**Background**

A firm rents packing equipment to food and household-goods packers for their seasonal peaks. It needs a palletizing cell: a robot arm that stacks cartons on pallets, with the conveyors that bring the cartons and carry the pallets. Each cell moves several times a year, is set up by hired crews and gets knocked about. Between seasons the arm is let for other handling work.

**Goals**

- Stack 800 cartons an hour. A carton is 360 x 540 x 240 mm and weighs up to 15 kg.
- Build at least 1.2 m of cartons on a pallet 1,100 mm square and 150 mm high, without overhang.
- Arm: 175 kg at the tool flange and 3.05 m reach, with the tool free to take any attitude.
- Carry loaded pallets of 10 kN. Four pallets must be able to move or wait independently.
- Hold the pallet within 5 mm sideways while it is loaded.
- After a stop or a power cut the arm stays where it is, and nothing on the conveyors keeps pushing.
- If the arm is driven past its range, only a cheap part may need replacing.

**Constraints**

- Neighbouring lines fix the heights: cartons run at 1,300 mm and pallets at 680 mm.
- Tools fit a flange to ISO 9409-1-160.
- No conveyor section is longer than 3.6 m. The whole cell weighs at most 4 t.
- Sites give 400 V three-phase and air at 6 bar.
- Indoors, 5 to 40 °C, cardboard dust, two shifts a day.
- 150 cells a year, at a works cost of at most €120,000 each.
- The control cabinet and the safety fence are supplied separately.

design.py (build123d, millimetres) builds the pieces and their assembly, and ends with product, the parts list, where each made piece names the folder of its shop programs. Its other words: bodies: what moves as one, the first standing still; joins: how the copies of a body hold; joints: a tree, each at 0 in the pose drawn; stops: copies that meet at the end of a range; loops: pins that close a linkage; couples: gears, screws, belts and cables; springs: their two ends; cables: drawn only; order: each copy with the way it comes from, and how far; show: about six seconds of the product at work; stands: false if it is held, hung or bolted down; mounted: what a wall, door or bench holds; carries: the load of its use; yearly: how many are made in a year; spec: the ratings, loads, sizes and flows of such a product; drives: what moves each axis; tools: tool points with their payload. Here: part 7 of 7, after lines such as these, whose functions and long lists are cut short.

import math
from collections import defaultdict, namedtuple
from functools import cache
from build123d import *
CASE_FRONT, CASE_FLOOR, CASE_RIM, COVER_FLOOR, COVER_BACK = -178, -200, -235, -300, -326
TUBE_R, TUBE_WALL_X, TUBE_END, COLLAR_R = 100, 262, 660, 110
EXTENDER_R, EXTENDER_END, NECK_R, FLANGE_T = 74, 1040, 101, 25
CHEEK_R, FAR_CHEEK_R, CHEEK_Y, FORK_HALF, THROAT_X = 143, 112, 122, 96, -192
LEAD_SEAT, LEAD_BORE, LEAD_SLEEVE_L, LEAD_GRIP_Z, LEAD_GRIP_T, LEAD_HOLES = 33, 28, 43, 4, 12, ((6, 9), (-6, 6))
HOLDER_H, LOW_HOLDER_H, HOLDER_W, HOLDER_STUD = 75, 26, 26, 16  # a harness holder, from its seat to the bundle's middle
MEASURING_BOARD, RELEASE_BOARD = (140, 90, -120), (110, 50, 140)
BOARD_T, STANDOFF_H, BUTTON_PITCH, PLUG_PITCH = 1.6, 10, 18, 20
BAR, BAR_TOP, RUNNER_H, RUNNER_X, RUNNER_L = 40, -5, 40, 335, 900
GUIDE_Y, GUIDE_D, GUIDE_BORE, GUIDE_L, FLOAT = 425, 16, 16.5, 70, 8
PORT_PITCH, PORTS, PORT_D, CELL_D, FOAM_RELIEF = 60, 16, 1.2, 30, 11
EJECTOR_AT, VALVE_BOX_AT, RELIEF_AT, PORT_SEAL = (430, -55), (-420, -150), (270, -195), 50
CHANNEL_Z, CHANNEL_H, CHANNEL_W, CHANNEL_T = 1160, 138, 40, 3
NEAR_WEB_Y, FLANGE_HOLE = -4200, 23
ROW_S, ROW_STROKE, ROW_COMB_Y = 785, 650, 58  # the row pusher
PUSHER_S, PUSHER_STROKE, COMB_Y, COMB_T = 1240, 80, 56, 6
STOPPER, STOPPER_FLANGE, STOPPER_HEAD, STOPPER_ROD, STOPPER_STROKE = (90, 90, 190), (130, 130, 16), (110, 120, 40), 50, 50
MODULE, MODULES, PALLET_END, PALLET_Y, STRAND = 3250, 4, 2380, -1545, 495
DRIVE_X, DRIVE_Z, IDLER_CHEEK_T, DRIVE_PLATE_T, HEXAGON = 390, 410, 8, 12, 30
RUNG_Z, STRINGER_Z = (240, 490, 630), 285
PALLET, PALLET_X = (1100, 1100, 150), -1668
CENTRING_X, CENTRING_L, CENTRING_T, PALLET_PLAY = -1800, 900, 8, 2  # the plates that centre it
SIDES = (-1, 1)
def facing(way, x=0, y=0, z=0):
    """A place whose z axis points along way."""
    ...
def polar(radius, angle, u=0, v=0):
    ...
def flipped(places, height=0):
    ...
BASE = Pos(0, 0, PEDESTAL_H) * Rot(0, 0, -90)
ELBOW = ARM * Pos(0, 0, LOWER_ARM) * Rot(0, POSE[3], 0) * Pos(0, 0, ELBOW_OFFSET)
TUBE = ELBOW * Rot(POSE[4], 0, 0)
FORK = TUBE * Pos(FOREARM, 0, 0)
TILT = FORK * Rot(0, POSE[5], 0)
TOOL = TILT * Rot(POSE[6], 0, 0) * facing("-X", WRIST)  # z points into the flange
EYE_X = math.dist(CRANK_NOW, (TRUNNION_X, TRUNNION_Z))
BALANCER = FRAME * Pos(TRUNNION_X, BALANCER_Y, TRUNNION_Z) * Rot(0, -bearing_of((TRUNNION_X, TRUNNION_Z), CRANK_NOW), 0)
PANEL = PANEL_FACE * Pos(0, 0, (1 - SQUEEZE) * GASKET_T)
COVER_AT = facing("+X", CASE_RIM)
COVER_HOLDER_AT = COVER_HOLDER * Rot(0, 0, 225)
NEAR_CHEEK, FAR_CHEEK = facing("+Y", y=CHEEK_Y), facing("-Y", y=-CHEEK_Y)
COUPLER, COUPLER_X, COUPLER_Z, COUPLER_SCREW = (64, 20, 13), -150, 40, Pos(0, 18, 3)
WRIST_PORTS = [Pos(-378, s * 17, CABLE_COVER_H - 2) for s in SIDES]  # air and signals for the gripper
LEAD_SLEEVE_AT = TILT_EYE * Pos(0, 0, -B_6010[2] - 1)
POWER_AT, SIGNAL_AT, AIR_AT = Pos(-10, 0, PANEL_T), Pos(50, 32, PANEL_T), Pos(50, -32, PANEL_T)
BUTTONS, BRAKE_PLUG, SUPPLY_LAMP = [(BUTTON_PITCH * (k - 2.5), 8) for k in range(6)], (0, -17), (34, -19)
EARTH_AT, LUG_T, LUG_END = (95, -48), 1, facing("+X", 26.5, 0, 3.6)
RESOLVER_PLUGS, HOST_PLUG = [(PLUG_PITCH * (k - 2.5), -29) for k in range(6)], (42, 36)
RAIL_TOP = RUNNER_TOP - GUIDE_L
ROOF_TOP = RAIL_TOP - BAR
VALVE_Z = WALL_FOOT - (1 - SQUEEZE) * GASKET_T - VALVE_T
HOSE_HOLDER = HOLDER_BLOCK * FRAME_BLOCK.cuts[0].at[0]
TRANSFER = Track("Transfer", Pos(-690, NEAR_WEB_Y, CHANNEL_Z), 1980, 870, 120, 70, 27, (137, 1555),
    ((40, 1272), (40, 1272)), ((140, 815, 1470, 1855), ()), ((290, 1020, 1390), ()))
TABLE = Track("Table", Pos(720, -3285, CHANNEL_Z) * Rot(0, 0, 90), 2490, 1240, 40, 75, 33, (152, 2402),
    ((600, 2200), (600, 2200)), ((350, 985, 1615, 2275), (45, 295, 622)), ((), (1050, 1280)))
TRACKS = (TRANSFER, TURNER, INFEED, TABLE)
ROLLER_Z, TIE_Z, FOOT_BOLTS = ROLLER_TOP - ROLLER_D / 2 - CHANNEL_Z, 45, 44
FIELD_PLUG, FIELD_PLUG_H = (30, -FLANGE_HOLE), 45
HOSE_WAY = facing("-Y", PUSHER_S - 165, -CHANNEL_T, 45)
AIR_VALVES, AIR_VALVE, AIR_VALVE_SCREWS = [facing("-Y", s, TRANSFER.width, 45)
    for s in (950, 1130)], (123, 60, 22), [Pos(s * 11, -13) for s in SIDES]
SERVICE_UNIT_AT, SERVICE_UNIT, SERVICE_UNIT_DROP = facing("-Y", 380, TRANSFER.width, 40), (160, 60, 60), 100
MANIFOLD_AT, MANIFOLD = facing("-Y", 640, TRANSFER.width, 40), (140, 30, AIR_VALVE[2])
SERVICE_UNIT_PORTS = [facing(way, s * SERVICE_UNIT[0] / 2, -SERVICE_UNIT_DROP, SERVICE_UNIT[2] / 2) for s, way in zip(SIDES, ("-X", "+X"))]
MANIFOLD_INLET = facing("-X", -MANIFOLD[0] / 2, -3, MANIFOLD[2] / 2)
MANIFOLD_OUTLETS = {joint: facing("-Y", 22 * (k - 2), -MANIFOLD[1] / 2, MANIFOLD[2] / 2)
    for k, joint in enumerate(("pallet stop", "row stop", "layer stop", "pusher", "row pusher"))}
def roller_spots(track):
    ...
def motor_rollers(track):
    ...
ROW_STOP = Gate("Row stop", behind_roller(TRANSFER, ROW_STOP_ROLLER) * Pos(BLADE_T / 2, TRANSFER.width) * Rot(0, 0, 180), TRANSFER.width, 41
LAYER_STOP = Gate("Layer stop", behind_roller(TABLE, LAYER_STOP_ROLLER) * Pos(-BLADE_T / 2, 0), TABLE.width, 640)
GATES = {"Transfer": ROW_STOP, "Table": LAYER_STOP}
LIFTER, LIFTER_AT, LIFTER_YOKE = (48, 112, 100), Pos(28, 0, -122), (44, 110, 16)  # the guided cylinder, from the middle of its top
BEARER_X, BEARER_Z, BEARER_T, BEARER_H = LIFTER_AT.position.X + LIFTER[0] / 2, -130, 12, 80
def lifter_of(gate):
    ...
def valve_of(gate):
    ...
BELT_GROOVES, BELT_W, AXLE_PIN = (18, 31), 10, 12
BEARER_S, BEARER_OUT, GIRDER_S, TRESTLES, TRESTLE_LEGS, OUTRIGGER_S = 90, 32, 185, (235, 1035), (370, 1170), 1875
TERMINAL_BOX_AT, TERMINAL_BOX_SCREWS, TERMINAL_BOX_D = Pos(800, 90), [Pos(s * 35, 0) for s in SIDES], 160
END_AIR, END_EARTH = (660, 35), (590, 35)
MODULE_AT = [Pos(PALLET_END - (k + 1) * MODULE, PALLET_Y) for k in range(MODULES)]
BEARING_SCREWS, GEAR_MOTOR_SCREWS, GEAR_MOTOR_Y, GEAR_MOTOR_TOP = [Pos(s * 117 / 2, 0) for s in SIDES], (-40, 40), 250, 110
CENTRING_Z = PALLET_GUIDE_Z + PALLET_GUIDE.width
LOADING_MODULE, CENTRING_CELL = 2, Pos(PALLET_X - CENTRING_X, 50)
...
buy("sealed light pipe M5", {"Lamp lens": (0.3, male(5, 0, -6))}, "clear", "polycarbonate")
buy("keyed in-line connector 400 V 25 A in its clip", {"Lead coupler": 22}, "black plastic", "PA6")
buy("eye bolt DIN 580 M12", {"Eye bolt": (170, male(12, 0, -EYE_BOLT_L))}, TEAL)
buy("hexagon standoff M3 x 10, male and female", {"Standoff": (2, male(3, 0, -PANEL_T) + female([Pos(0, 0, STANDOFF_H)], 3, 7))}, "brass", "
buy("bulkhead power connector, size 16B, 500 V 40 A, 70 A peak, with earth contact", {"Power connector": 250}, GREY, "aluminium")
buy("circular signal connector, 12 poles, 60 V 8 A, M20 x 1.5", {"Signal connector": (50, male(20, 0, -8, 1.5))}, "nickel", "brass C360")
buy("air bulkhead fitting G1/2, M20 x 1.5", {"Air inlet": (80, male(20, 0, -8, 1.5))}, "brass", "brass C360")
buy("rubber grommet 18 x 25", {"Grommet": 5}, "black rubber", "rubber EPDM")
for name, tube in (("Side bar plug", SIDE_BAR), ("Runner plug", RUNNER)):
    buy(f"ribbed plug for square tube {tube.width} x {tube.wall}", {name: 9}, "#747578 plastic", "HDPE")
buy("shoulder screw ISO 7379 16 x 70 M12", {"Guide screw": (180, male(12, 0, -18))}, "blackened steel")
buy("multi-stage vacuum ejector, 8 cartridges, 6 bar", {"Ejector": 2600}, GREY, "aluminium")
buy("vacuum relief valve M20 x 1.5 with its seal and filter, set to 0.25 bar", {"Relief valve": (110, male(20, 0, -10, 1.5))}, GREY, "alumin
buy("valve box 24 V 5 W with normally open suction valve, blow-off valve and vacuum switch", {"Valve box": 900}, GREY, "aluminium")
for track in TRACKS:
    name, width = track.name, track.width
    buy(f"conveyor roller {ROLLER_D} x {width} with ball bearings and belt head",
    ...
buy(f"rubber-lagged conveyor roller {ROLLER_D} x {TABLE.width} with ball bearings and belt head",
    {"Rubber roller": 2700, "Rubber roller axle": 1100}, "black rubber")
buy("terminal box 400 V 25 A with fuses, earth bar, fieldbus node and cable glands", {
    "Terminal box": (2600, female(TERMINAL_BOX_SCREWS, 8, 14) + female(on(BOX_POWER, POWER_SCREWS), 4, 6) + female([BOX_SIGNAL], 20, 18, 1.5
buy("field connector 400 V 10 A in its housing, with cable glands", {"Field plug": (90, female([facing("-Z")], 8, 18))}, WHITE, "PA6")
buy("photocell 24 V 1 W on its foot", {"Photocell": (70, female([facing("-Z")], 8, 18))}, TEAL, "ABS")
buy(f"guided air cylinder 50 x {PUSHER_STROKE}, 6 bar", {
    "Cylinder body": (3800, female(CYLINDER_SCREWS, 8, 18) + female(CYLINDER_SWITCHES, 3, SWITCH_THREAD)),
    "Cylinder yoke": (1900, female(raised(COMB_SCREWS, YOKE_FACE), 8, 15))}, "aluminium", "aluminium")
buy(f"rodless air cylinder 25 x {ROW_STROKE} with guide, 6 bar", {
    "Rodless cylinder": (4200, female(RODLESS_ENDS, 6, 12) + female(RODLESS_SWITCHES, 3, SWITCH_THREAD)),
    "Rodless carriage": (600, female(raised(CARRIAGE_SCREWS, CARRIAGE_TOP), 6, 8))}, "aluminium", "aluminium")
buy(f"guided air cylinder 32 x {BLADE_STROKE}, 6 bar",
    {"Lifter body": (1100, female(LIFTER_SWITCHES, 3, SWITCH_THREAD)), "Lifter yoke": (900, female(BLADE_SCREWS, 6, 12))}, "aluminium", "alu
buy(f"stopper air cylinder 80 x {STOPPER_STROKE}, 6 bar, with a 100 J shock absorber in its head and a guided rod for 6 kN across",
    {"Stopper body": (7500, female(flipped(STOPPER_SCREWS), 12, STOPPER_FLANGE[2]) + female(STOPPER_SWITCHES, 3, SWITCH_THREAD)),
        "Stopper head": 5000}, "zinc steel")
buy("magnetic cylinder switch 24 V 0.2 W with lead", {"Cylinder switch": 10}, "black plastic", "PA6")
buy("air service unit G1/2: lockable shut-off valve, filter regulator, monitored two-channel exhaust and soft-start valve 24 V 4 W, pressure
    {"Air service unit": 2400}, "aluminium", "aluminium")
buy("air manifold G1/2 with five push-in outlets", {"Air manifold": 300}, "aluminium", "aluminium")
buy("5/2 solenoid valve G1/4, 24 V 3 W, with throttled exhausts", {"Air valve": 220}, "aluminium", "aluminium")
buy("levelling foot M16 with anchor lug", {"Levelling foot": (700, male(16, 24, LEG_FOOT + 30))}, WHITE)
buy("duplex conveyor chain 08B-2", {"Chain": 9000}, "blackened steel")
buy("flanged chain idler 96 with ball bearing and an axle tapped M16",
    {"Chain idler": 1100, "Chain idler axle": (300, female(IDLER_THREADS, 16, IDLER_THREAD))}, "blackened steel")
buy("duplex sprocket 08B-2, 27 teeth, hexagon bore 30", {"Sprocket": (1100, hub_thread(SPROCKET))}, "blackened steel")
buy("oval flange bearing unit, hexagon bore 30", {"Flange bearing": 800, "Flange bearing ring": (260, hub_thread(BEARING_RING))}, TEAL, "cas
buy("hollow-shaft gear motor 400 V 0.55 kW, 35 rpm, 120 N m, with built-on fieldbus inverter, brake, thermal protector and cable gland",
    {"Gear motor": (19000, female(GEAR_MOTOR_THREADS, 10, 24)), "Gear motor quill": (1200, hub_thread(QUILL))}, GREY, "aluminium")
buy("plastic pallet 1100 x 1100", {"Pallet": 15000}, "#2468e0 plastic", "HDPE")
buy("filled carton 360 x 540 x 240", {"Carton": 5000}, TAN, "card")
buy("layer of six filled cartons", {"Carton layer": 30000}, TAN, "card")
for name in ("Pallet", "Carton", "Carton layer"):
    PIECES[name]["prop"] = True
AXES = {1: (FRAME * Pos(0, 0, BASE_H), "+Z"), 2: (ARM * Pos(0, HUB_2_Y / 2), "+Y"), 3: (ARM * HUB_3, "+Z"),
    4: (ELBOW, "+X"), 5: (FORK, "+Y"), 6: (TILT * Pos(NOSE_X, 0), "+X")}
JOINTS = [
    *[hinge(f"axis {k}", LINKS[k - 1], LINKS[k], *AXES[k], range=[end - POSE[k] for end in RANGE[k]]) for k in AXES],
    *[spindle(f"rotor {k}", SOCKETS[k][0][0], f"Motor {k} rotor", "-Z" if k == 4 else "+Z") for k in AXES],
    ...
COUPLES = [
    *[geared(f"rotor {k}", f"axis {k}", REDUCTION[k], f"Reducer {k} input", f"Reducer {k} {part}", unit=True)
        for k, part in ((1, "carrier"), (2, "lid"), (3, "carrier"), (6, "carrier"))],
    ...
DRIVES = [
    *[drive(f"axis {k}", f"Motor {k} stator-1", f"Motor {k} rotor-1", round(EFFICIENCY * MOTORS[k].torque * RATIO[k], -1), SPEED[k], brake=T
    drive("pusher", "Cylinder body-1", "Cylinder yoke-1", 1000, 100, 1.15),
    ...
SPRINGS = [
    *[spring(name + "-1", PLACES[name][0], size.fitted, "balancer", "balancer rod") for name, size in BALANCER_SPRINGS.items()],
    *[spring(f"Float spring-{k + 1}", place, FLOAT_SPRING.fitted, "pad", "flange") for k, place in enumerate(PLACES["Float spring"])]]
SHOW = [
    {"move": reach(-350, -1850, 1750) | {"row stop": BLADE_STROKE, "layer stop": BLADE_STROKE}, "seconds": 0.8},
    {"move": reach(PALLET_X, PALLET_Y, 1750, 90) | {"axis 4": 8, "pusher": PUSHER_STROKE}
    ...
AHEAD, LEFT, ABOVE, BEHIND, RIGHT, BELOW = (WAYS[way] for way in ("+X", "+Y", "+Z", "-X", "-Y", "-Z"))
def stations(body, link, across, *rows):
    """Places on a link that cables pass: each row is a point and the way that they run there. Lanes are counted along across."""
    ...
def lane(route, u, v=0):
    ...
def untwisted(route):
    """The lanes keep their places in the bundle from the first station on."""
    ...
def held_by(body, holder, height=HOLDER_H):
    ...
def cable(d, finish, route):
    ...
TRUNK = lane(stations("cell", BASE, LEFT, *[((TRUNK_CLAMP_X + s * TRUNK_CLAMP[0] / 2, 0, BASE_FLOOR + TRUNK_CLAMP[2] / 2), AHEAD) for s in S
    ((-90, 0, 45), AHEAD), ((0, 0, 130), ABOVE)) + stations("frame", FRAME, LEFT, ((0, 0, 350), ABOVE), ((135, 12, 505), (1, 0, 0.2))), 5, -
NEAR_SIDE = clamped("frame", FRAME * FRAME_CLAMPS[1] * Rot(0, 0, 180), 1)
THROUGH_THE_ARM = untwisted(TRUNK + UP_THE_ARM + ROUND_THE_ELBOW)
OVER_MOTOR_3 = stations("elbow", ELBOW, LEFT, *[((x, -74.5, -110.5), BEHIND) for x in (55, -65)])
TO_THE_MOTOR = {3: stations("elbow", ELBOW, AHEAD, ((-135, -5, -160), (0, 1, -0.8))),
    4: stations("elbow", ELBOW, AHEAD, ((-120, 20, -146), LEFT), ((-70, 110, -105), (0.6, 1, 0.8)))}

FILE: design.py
# The rest twists with axis 4 between the holder on the gear cover and the clamp in the wrist's neck, 1.5 m apart
DOWN_THE_FOREARM = untwisted(
    OVER_MOTOR_3 + stations("elbow", ELBOW, LEFT, ((-170, -70, -172), (-1, 0, -0.2)), ((-320, -120, -155), (-1, -0.3, 0.4)))
    + held_by("elbow", ELBOW * COVER_AT * COVER_HOLDER_AT)
    + stations("elbow", ELBOW, ABOVE, ((COVER_BACK - 10, 0, 0), AHEAD))
    + stations("forearm", TUBE, ABOVE, ((TUBE_WALL_X + 20, 0, 0), AHEAD), ((EXTENDER_END + 40, 0, 0), AHEAD)))
ALONG_THE_CHEEK = stations("forearm", FORK, ABOVE, ((-390, -50, 0), (0.6, -1, 0)), ((-325, -114, 0), (1, -0.3, 0)), ((-225, -129, 0), AHEAD))
# Under the cable cover each lead of motor 6 lies coiled like a clock spring, which axis 5 winds up without twisting it:
# its plane, the angle at which it starts, and its quarter turns
LEAD_COILS, LEAD_COIL_R = ((-135, 270, 6), (-126, 180, 5)), (80, 66)
# The gripper's hose and cable are a spiral pair, plugged in at the wrist; its 2 m follow axes 5 and 6 through their ranges
COIL_START, COIL_R, COIL_PITCH, COIL_QUARTERS = (-360, -240, -30), 40, 20, 30
COIL = stations("forearm", FORK, AHEAD, *[((COIL_START[0] + k * COIL_PITCH / 4, *polar(COIL_R, 90 * k + 90, *COIL_START[1:])),
    (COIL_PITCH / math.tau, *polar(COIL_R, 90 * k + 180))) for k in range(COIL_QUARTERS)])
TO_THE_GRIPPER = stations("flange", TOOL, RIGHT, (spot(HOSE_HOLDER * Pos(0, 0, HOLDER_H)), BELOW), ((-200, 200, RAIL_TOP), (-1, -1, 0)),
    ((-RUNNER_X, 60, RAIL_TOP + 14), (-1, -1, 0)))
VALVE_PORT = stations("pad", TOOL, AHEAD, ((VALVE_BOX_AT[0], VALVE_BOX_AT[1] + 58, ROOF_TOP + 30), RIGHT))
POWER_D, SIGNAL_D, HOSE_D = {1: 13, 2: 13, 3: 13, 4: 10, 5: 10, 6: 9}, 6, 12
# Where each motor's power and resolver cable, and the gripper's hose and cable, lie in the bundles
TRUNK_LANES = {1: ((-9, 21.5), (4, 19.5)), 2: ((-21.5, 9), (-19.5, -4))}
SHOULDER_LANES = {1: ((3, 6), (9.5, -3.5)), 2: ((-3, -6), (-6.5, 3.5))}
ARM_LANES = {3: ((-8.5, -5.5), (7.5, -5.5)), 4: ((2, 0.5), (1.5, -8)), 5: ((3.5, 11), (13, -3)), 6: ((11, 4.5), (-2, -13.5)), "gripper": ((-7.5, 7.5), (6, -12))}
ELBOW_LANES = {3: ((20, 6), (39.5, 10)), 4: ((31.5, 8), (45.5, 10.5))}
WRIST_LANES = {5: ((5.5, 5), (-5, -8)), 6: ((2.5, -7.5), (-1.5, 9.5)), "gripper": ((-6.5, 1.5), (9, -3))}
DARK, EARTH, PALE = "black rubber", "#a8c020 plastic", "#dcdcdc plastic"


def from_panel(u, v, depth):
    return [("cell", BASE * PANEL * facing("-Z", u, v, -depth))]


def to_panel(u, v, depth):
    return [("cell", BASE * PANEL * Pos(u, v, -depth))]


def bundled(user, signal):
    """The way through the arm of a power cable or hose (signal 0), or of the signal cable that goes with it (1)."""
    if user in SHOULDER_LANES:
        return lane(TRUNK, *TRUNK_LANES[user][signal]) + lane(NEAR_SIDE, *SHOULDER_LANES[user][signal])
    if user in WRIST_LANES:
        return lane(THROUGH_THE_ARM, *ARM_LANES[user][signal]) + lane(DOWN_THE_FOREARM, *WRIST_LANES[user][signal])
    return lane(THROUGH_THE_ARM, *ARM_LANES[user][signal]) + lane(OVER_MOTOR_3, *ELBOW_LANES[user][signal]) + lane(TO_THE_MOTOR[user], 11 * signal)


def coupler_end(signal, end):
    return stations("forearm", FORK, ABOVE, ((COUPLER_X + end * COUPLER[0] / 2, -CHEEK_Y - COUPLER[2] / 2, SIDES[signal] * COUPLER_Z), AHEAD))


def motor_route(axis, signal):
    if axis == 6:
        return bundled(axis, signal) + lane(ALONG_THE_CHEEK, SIDES[signal] * (COUPLER_Z - 8)) + coupler_end(signal, -1)
    return bundled(axis, signal) + [SOCKETS[axis][signal]]


def coiled_lead(signal):
    """From its coupler round the journal, and through the grip in the sleeve to motor 6."""
    (y, start, quarters), (outer, inner), (z, d), s = LEAD_COILS[signal], LEAD_COIL_R, LEAD_HOLES[signal], SIDES[signal]
    in_plane = lambda radius, angle, y: (polar(radius, angle)[0], y, polar(radius, angle)[1])
    coil = [(in_plane(outer + (inner - outer) * k / quarters, start + 90 * k, y), in_plane(1, start + 90 * k + 92, 0)) for k in range(quarters)]
    grip = LEAD_SLEEVE_AT.position.Y - LEAD_GRIP_Z
    return (coupler_end(signal, 1) + stations("forearm", FORK, LEFT, *coil)
        + stations("tilt", TILT, (1, 1, 1), ((s * 60, y, s * 24), (0, 0, s)), ((s * 30, y, s * 54), (-s, 0, 0)), ((0, y, s * 24), (0, 0, -s)),
            ((0, y + 30, z), LEFT), ((0, grip, z), LEFT))
        + [SOCKETS[6][signal]])


def wrist_port(signal, z):
    return [("forearm", FORK * FAR_CHEEK * WRIST_PORTS[signal] * Pos(0, 0, z))]


def from_lug(lug):
    return [("cell", lug * LUG_END)]


def to_lug(lug):
    return [("cell", *flipped([lug * LUG_END]))]


PLUG_DEPTH = STANDOFF_H + BOARD_T + 2
(POWER_U, _, _), (SIGNAL_U, SIGNAL_V, _), (AIR_U, AIR_V, _) = POWER_AT.position, SIGNAL_AT.position, AIR_AT.position
CABLES = [
    *[cable(POWER_D[k], DARK, from_panel(POWER_U + 16 * (k % 2) - 8, 10 * k - 40, 22) + motor_route(k, 0)) for k in AXES],
    *[cable(SIGNAL_D, DARK, from_panel(MEASURING_BOARD[2] + u, -v, PLUG_DEPTH) + motor_route(k, 1)) for k, (u, v) in zip(AXES, RESOLVER_PLUGS)],
    *[cable(d, DARK, coiled_lead(signal)) for signal, (_, d) in enumerate(LEAD_HOLES)],
    cable(SIGNAL_D, DARK, from_panel(SIGNAL_U - 4, SIGNAL_V, 16) + stations("cell", BASE * PANEL, LEFT, ((0, 40, -70), BEHIND))
        + to_panel(MEASURING_BOARD[2] + HOST_PLUG[0], -HOST_PLUG[1], PLUG_DEPTH)),
    cable(5, EARTH, from_panel(POWER_U - 8, -34, 22) + stations("cell", BASE * PANEL, LEFT, ((12, -50, -45), AHEAD)) + to_lug(LUGS["panel"][0])),
    cable(5, EARTH, from_lug(LUGS["panel"][1]) + stations("cell", BASE * PANEL, LEFT,
        ((66, -4, -35), BELOW), ((88, -30, -100), (1, -1, 0)), ((115, -48, -50), ABOVE)) + to_lug(*LUGS["base"])),
    cable(8, DARK, from_panel(POWER_U, 32, 22) + stations("cell", BASE * PANEL, LEFT, ((70, 10, -75), AHEAD))
        + to_panel(RELEASE_BOARD[2] + BRAKE_PLUG[0], BRAKE_PLUG[1], PLUG_DEPTH)),
    cable(HOSE_D, DARK, from_panel(AIR_U, AIR_V, 24) + bundled("gripper", 0) + wrist_port(0, -24)),
    cable(SIGNAL_D, DARK, from_panel(SIGNAL_U + 4, SIGNAL_V, 16) + bundled("gripper", 1) + wrist_port(1, -16)),
    cable(HOSE_D, DARK, wrist_port(0, 20) + lane(COIL + TO_THE_GRIPPER + VALVE_PORT, -SIGNAL_D / 2)),
    cable(SIGNAL_D, DARK, wrist_port(1, 24) + lane(COIL + TO_THE_GRIPPER + VALVE_PORT, HOSE_D / 2)),
    cable(HOSE_D, DARK, stations("pad", TOOL, ABOVE, *[((x, VALVE_BOX_AT[1], ROOF_TOP + 20), AHEAD) for x in (VALVE_BOX_AT[0] + 35, EJECTOR_AT[0] - 40)]))]


def laid(link, *rows):
    return stations("cell", link, (1, 1, 1), *rows)


def lead(d, link, *rows):
    return cable(d, PALE, laid(link, *rows))


def to_field_plug(track):
    return laid(track.at, ((track.length - FIELD_PLUG[0] - 25, track.width + FLANGE_HOLE, 22), AHEAD))


def under_the_bed(track, s, z):
    """From s along the far side at the height z, and round the channel's lower flange to its plug."""
    x, y = track.length - FIELD_PLUG[0], track.width + FLANGE_HOLE
    return laid(track.at, ((s, y - 100, z), AHEAD), ((x - 200, y - 100, z), AHEAD), ((x - 125, y, -12), LEFT), ((x - 120, y + 36, 6), ABOVE),
        ((x - 75, y + 6, 22), AHEAD)) + to_field_plug(track)


def track_leads(track):
    """From the motor rollers and the photocells to the plug in the far channel."""
    y, top, spots = track.width + FLANGE_HOLE, CHANNEL_H + 12, roller_spots(track)
    gap = lambda s: min((r + track.pitch / 2 for r in spots), key=lambda g: abs(g - s))
    return [
        *[cable(5, PALE, laid(track.at, ((spots[k], track.width + AXLE_PIN, ROLLER_Z), LEFT), ((spots[k] + 30, y + 10, ROLLER_Z - 10), AHEAD))
            + to_field_plug(track)) for k in motor_rollers(track)],
        *[cable(4, PALE, laid(track.at, ((s, 14 - FLANGE_HOLE, top), LEFT), ((gap(s), 8, ROLLER_Z), BELOW), ((gap(s), 8, 20), BELOW), ((gap(s), 60, -8), LEFT))
            + under_the_bed(track, gap(s) + 80, -8)) for s in track.cells[0]],
        *[cable(4, PALE, laid(track.at, ((s, y + 14, top), LEFT), ((s, y + 30, ROLLER_Z), BELOW), ((s + 30, y + 4, 26), AHEAD)) + to_field_plug(track))
            for s in track.cells[1]]]


def trunk(track, z):
    """From a section's plug, down the far channels at the height z, to the terminal box."""
    x, y = track.length - FIELD_PLUG[0], track.width + 14
    own = stations("cell", track.at, LEFT, ((x, y, CHANNEL_T + FIELD_PLUG_H), ABOVE), ((x - 34, y, z), BEHIND),
        ((200 if track in (TRANSFER, TABLE) else 0, y, z), BEHIND))
    last = [((-80, TRANSFER.width + 20, z), RIGHT)] if track is TABLE else [((s, TRANSFER.width + 14, z), BEHIND)
        for s in {"Transfer": (0,), "Turner": (1650, 0), "Infeed": (2100, 0)}[track.name]]
    return cable(9, PALE, own + stations("cell", TRANSFER.at, ABOVE, *last))


def to_box(way):
    """Under the transfer's rollers to the terminal box, each lead on a way of its own."""
    y = 778 - 7 * way
    return laid(TRANSFER.at, ((200, y, -35), BEHIND), ((20, y, -35), BEHIND), ((-60, y, 20), ABOVE))


def to_port(unit, port):
    return [("cell", *flipped([TRANSFER.at * unit * port]))]


def to_manifold(joint):
    return to_port(MANIFOLD_AT, MANIFOLD_OUTLETS[joint])


def air_supply():
    """From the inlet through the service unit to the manifold, and the lead of the unit's exhaust valve and pressure switch."""
    inlet, outlet = SERVICE_UNIT_PORTS
    return [
        cable(HOSE_D, PALE, laid(TRANSFER.at, ((24, *END_AIR), AHEAD), ((95, 680, -10), (1, 0.6, -1.2)), ((180, 770, -62), (1, 1, 0)))
            + to_port(SERVICE_UNIT_AT, inlet)),
        cable(HOSE_D, PALE, [("cell", TRANSFER.at * SERVICE_UNIT_AT * outlet)] + laid(TRANSFER.at, ((515, 850, -12), (0.3, 0.2, 1)))
            + to_port(MANIFOLD_AT, MANIFOLD_INLET)),
        cable(5, PALE, laid(TRANSFER.at * SERVICE_UNIT_AT, ((46, -SERVICE_UNIT_DROP, SERVICE_UNIT[2]), ABOVE))
            + laid(TRANSFER.at, ((395, 778, -40), (-1, 0, 0.1))) + to_box(0))]


def pusher_lines():
    """Each pusher's valve has a supply hose, a lead, and two hoses to its cylinder."""
    (row, squaring), y, z = (valve.position.X for valve in AIR_VALVES), TRANSFER.width - AIR_VALVE[2] / 2, AIR_VALVES[0].position.Z
    low, lines, way = z - AIR_VALVE[1] / 2, [], HOSE_WAY.position
    for k, (joint, s) in enumerate((("row pusher", row), ("pusher", squaring))):
        along = [((x, y - 20 - 10 * k, -50), BEHIND) for x in (s - 60, 740)]
        lines.append(cable(8, PALE, laid(TRANSFER.at, ((s + 10, y, low), BELOW), *along) + to_manifold(joint)))
        lines.append(cable(4, PALE, laid(TRANSFER.at, ((s + 45, y, low), BELOW), ((s - 60, 770 - 7 * k, -35), BEHIND)) + to_box(k + 1)))
    for s in SIDES:
        level = way.Z + 4 * s
        lines.append(lead(8, TRANSFER.at, ((row - 30 + 10 * s, y, low), BELOW), ((ROW_S + 65, y, -33 - 8 * s), BEHIND), ((ROW_S - 10 * s, y, 12), ABOVE)))
        down = stations("cell", TRANSFER.at, AHEAD, ((squaring - 30 + 10 * s, y, low), BELOW), ((squaring - 30 + 5 * s, y + 60, -30), LEFT))
        across = stations("cell", TABLE.at, ABOVE, ((250, 250, level - 60), AHEAD), ((750, 30, level), AHEAD), ((way.X - 30, 30, level), AHEAD),
            ((way.X, 0, level), RIGHT), ((PUSHER_S - 100, 50 * s - 95, level), AHEAD))
        lines.append(cable(8, PALE, down + across))
    return lines


DRIVES_AT, TROUGH_FLOOR = [at * Pos(DRIVE_X, 0, DRIVE_Z) for at in MODULE_AT], GEAR_MOTOR_TOP + MOTOR_BEAM.wall


def up_the_trestle(gap):
    """From under the first module's near beam, along the table's sill and up its leg."""
    y = TRESTLE_LEGS[1] - 38 - gap
    return (laid(DRIVES_AT[0], ((65 + gap, -560, -235), RIGHT))
        + laid(TABLE.at, ((330, y, -985), BEHIND), ((235, y, -890), ABOVE), ((180, y, -330), ABOVE), ((150 - gap, 1350, -220), LEFT)))


def pallet_bus(d, gap):
    """The mains or the fieldbus: from plug to plug along the near beam, and from the first plug to the terminal box."""
    z, y = TROUGH_FLOOR + 25, gap - 425
    out = [((12 + gap, MOTOR_PLUG_Y - 15, z), RIGHT), ((12 + gap, -280, z), RIGHT), ((25 + gap, y + 30, z + 65), (1, -1, 0.5))]
    back = [((MODULE - u, v, w), (dx, -dy, -dz)) for (u, v, w), (dx, dy, dz) in out[::-1]]
    home = laid(DRIVES_AT[0], *out, ((90 + gap, -435, TROUGH_FLOOR), BELOW), ((80 + gap, -440, -130), BELOW)) + up_the_trestle(gap)
    return [cable(d, PALE, home + laid(TRANSFER.at, ((-110, 850 - 2 * gap, 20), ABOVE))),
        *[lead(d, at, *out, ((130, y, 190), AHEAD), ((MODULE - 130, y, 190), AHEAD), *back) for at in DRIVES_AT[1:]]]


def into_plug(at, v, u=0):
    return laid(at, ((u + 45, MOTOR_PLUG_Y + v, 215 - u), BEHIND), ((u, MOTOR_PLUG_Y + v, TROUGH_FLOOR + FIELD_PLUG_H), BELOW))


def module_leads(k):
    at, gland, cell, plug = DRIVES_AT[k - 1], MOTOR_GLAND.position, MODULE_CELL.position, MOTOR_PLUG_Y - 15
    return [
        cable(10, PALE, laid(at, ((gland.X, GEAR_MOTOR_Y + gland.Z, -gland.Y), LEFT), ((90, MOTOR_PLUG_Y, 170), ABOVE)) + into_plug(at, 0)),
        lead(4, at, ((cell.X - 11, cell.Y + 20, GEAR_MOTOR_TOP + cell.Z), LEFT), ((18, plug, TROUGH_FLOOR + 39), LEFT)),
        cable(5, EARTH, from_lug(*LUGS[f"chain drive {k}"]) + laid(at, *[((0, y, TROUGH_FLOOR + 16), LEFT) for y in (GEAR_MOTOR_Y - 55, plug)]))]


def gate_lines():
    """The valve of each blade stop has two hoses to its cylinder, a supply hose and a lead."""
    x, low = BEARER_X - AIR_VALVE[2] / 2, BEARER_Z - AIR_VALVE[1] / 2
    port = lambda gate, v: laid(gate.at, ((x, valve_of(gate).position.Y + v, low), BELOW))
    down_the_table = lambda start, end: laid(TABLE.at, ((1830, start, -70), BEHIND), ((20, end, -70), BEHIND))
    return [
        *[cable(6, PALE, port(gate, 10 * s - 35) + laid(gate.at * lifter_of(gate), ((0, LIFTER[1] / 2, -80 - 8 * s), RIGHT)))
            for gate in GATES.values() for s in SIDES],
        cable(8, PALE, port(ROW_STOP, 10) + laid(TRANSFER.at, ((250, 300, -80), (1, 1, 0)), ((618, 780, -60), LEFT)) + to_manifold("row stop")),
        cable(4, PALE, port(ROW_STOP, 45) + laid(TRANSFER.at, ((240, 240, -60), AHEAD), *[((289, y, -45), LEFT) for y in (320, 680)]) + to_box(4)),
        cable(8, PALE, port(LAYER_STOP, 10) + down_the_table(830, 770) + to_manifold("layer stop")),
        cable(4, PALE, port(LAYER_STOP, 45) + down_the_table(865, 865) + laid(TRANSFER.at, ((470, 757, -45), BEHIND)) + to_box(3))]


def to_loading_plug(way):
    """From under the pallet stop along the far beam to its module's plug."""
    at = DRIVES_AT[LOADING_MODULE - 1]
    return (laid(at, ((1290 + 5 * way, 340, 190), LEFT), *[((u, 430 + 5 * way, 190), BEHIND) for u in (1200, 220)]) + into_plug(at, -10, 12 - 12 * way))


def pallet_stop_lines():
    port = lambda u: laid(PALLET_STOP * STOPPER_VALVE, ((u, -AIR_VALVE[1] / 2, AIR_VALVE[2] / 2), RIGHT))
    cell = Pos(CENTRING_X, PALLET_Y + PALLET[1] / 2 + PALLET_PLAY, CENTRING_Z + CENTRING_T) * CENTRING_CELL
    return [
        *[cable(8, PALE, port(u) + laid(PALLET_STOP, ((u, 205, -70), BELOW), ((u / 2, 150, z), RIGHT), ((0, STOPPER[1] / 2, z), RIGHT)))
            for u, z in ((-20, -115), (-40, -170))],
        cable(8, PALE, port(10) + laid(DRIVES_AT[0], *[((u, -455, STRINGER_Z - DRIVE_Z), AHEAD) for u in (-1500, -150)], ((30, -450, -190), (1, -0.3, -0.6)))
            + up_the_trestle(22)[:-1] + laid(TABLE.at, ((60, 950, -170), (-1, -1, 0.4))) + to_manifold("pallet stop")),
        cable(4, PALE, port(45) + laid(PALLET_STOP, ((105, 205, -24), AHEAD), ((167, 130, -10), RIGHT)) + to_loading_plug(0)),
        cable(4, PALE, laid(cell, ((0, 14, 12), LEFT), ((-20, 42, -40), BELOW), ((-60, -100, -200), RIGHT), ((-200, -170, -230), BEHIND),
            ((-700, -170, -230), BEHIND)) + into_plug(DRIVES_AT[LOADING_MODULE - 1], 10))]


def switch_leads():
    """From the two switches of each air cylinder to the nearest input."""
    way = HOSE_WAY.position
    routes = {
        "row stop": [laid(TRANSFER.at, ((252, 372, z), AHEAD), *[((x, y, -45), LEFT) for y in (420, 670)]) + to_box(k)
            for k, x, z in ((5, 282, -25), (6, 275, -60))],
        "row pusher": [laid(TRANSFER.at, *[((735, y, 4), LEFT) for y in (140, 660)], ((660, 722, -35), BEHIND)) + to_box(8),
            laid(TRANSFER.at, ((660, 729, -35), BEHIND)) + to_box(7)],
        "pusher": [laid(TABLE.at, ((way.X + 55, 40 * s - 88, 11), BEHIND), *[((way.X + 6.5 * s, y, way.Z), LEFT) for y in (-10, 8)],
            ((way.X + 40, 30, 20 + 3 * s), (1, 0.2, -1)), ((way.X + 80 + 3 * s, 120, -40), LEFT))
            + under_the_bed(TABLE, way.X + 160, 2 * s - 42) for s in SIDES[::-1]],
        "layer stop": [laid(TABLE.at, ((1870, 1080, z), LEFT)) + under_the_bed(TABLE, 1950, z) for z in (-48, -52)],
        "pallet stop": [to_loading_plug(k) for k in (1, 2)]}
    return [cable(3, PALE, switch + route) for joint in routes for switch, route in zip(SWITCHES[joint], routes[joint])]


CABLES += [one for track, z in zip(TRACKS, (98, 88, 78, 78)) for one in (*track_leads(track), trunk(track, z))]
CABLES += air_supply() + pusher_lines() + gate_lines() + pallet_stop_lines() + switch_leads()
CABLES += pallet_bus(10, 0) + pallet_bus(SIGNAL_D, 11) + [one for k in range(1, MODULES + 1) for one in module_leads(k)]
CABLES.append(cable(5, EARTH, from_lug(*LUGS["end plate"]) + laid(TRANSFER.at, ((-45, 665, 60), (-1, 1, 0.4)), ((-60, TERMINAL_BOX_AT.position.X - 90, 66), LEFT))))

product = {
    "name": "Palletizing robot cell with conveyors",
    "yearly": 150,
    "pieces": PIECES,
    "bodies": dict(BODIES),
    "joins": JOINS,
    "joints": JOINTS,
    "loops": [{"between": ["balancer rod", "lower arm"], "at": spot(BALANCER * Pos(EYE_X, 0)), "axis": heading(BALANCER, "+Y")}],
    "stops": [{"joint": "float", "at": 0, "between": ["Guide screw-1", "Guide bush-1"]},
        {"joint": "float", "at": FLOAT, "between": ["Chamber rail-1", "Guide bush-1"]}],
    "couples": COUPLES,
    "springs": SPRINGS,
    "drives": DRIVES,
    "tools": [{"on": "Tool flange-1", "at": spot(TOOL), "payload_kg": 175}],
    # Supply, all from the cabinet: six servo drives, 400 V, 65 A peak for axes 1 to 3 and 25 A for 4 to 6; 24 V 6 A for the brakes;
    # 24 V 3 A for boards, switches and valves; 48 V 25 A for the nine motor rollers; 400 V 10 A for the gear motors.
    # The stop circuit cuts the drives, the conveyors and the core that lifts all brakes, and drops the service unit's valve, which vents
    # every cylinder and fills it again slowly; a second core, for the release buttons, stays live.
    # Motors 1 to 6: drive, power connector, motor cable. Brakes: power connector, release board, a pair in the motor cable.
    # Resolvers and thermal protectors: measuring board, resolver cable; the board reports by RS-422 through the signal connector.
    # Gripper valves and vacuum switch: signal connector, gripper cable, the wrist's connector. Ejector: air inlet, hose, the wrist's fitting, valve box.
    # Motor rollers, four air valves, their cylinders' eight switches and the service unit: the terminal box with its
    # fieldbus node, the field plug of their section, grey leads.
    # Gear motors: mains and fieldbus loop from plug to plug. Each motor's own inverter works its brake and reads its thermal protector
    #; the second one also switches the pallet stop's valve and reads its two switches.
    # Pushers and stops: air inlet, service unit, manifold, an air valve and two hoses each.
    # Every 400 V cable has an earth core, and every frame with a motor an earth stud.
    "cables": CABLES,
    "order": CELL.steps,
    "show": SHOW,
    "carries": [{"on": ["Chain-3", "Chain-4"], "newtons": 10000}],
    "stands": False,
    "mounted": [f"{name}-{k + 1}" for name in ("Pedestal foot", "Levelling foot") for k in range(len(PLACES[name]))],
    "spec": {"grams": 3165000, "volts": 400, "mates": [["Tool flange-1", "PCD 160"]],
             "flows": [{"of": "air", "bar": 0.2, "in": spot(TOOL * Pos(6.5 * PORT_PITCH, -PORT_PITCH / 2, VALVE_Z + 1)),
                 "out": spot(TOOL * Pos(*EJECTOR_AT, ROOF_TOP - 1)), "bore": 1}]},
}
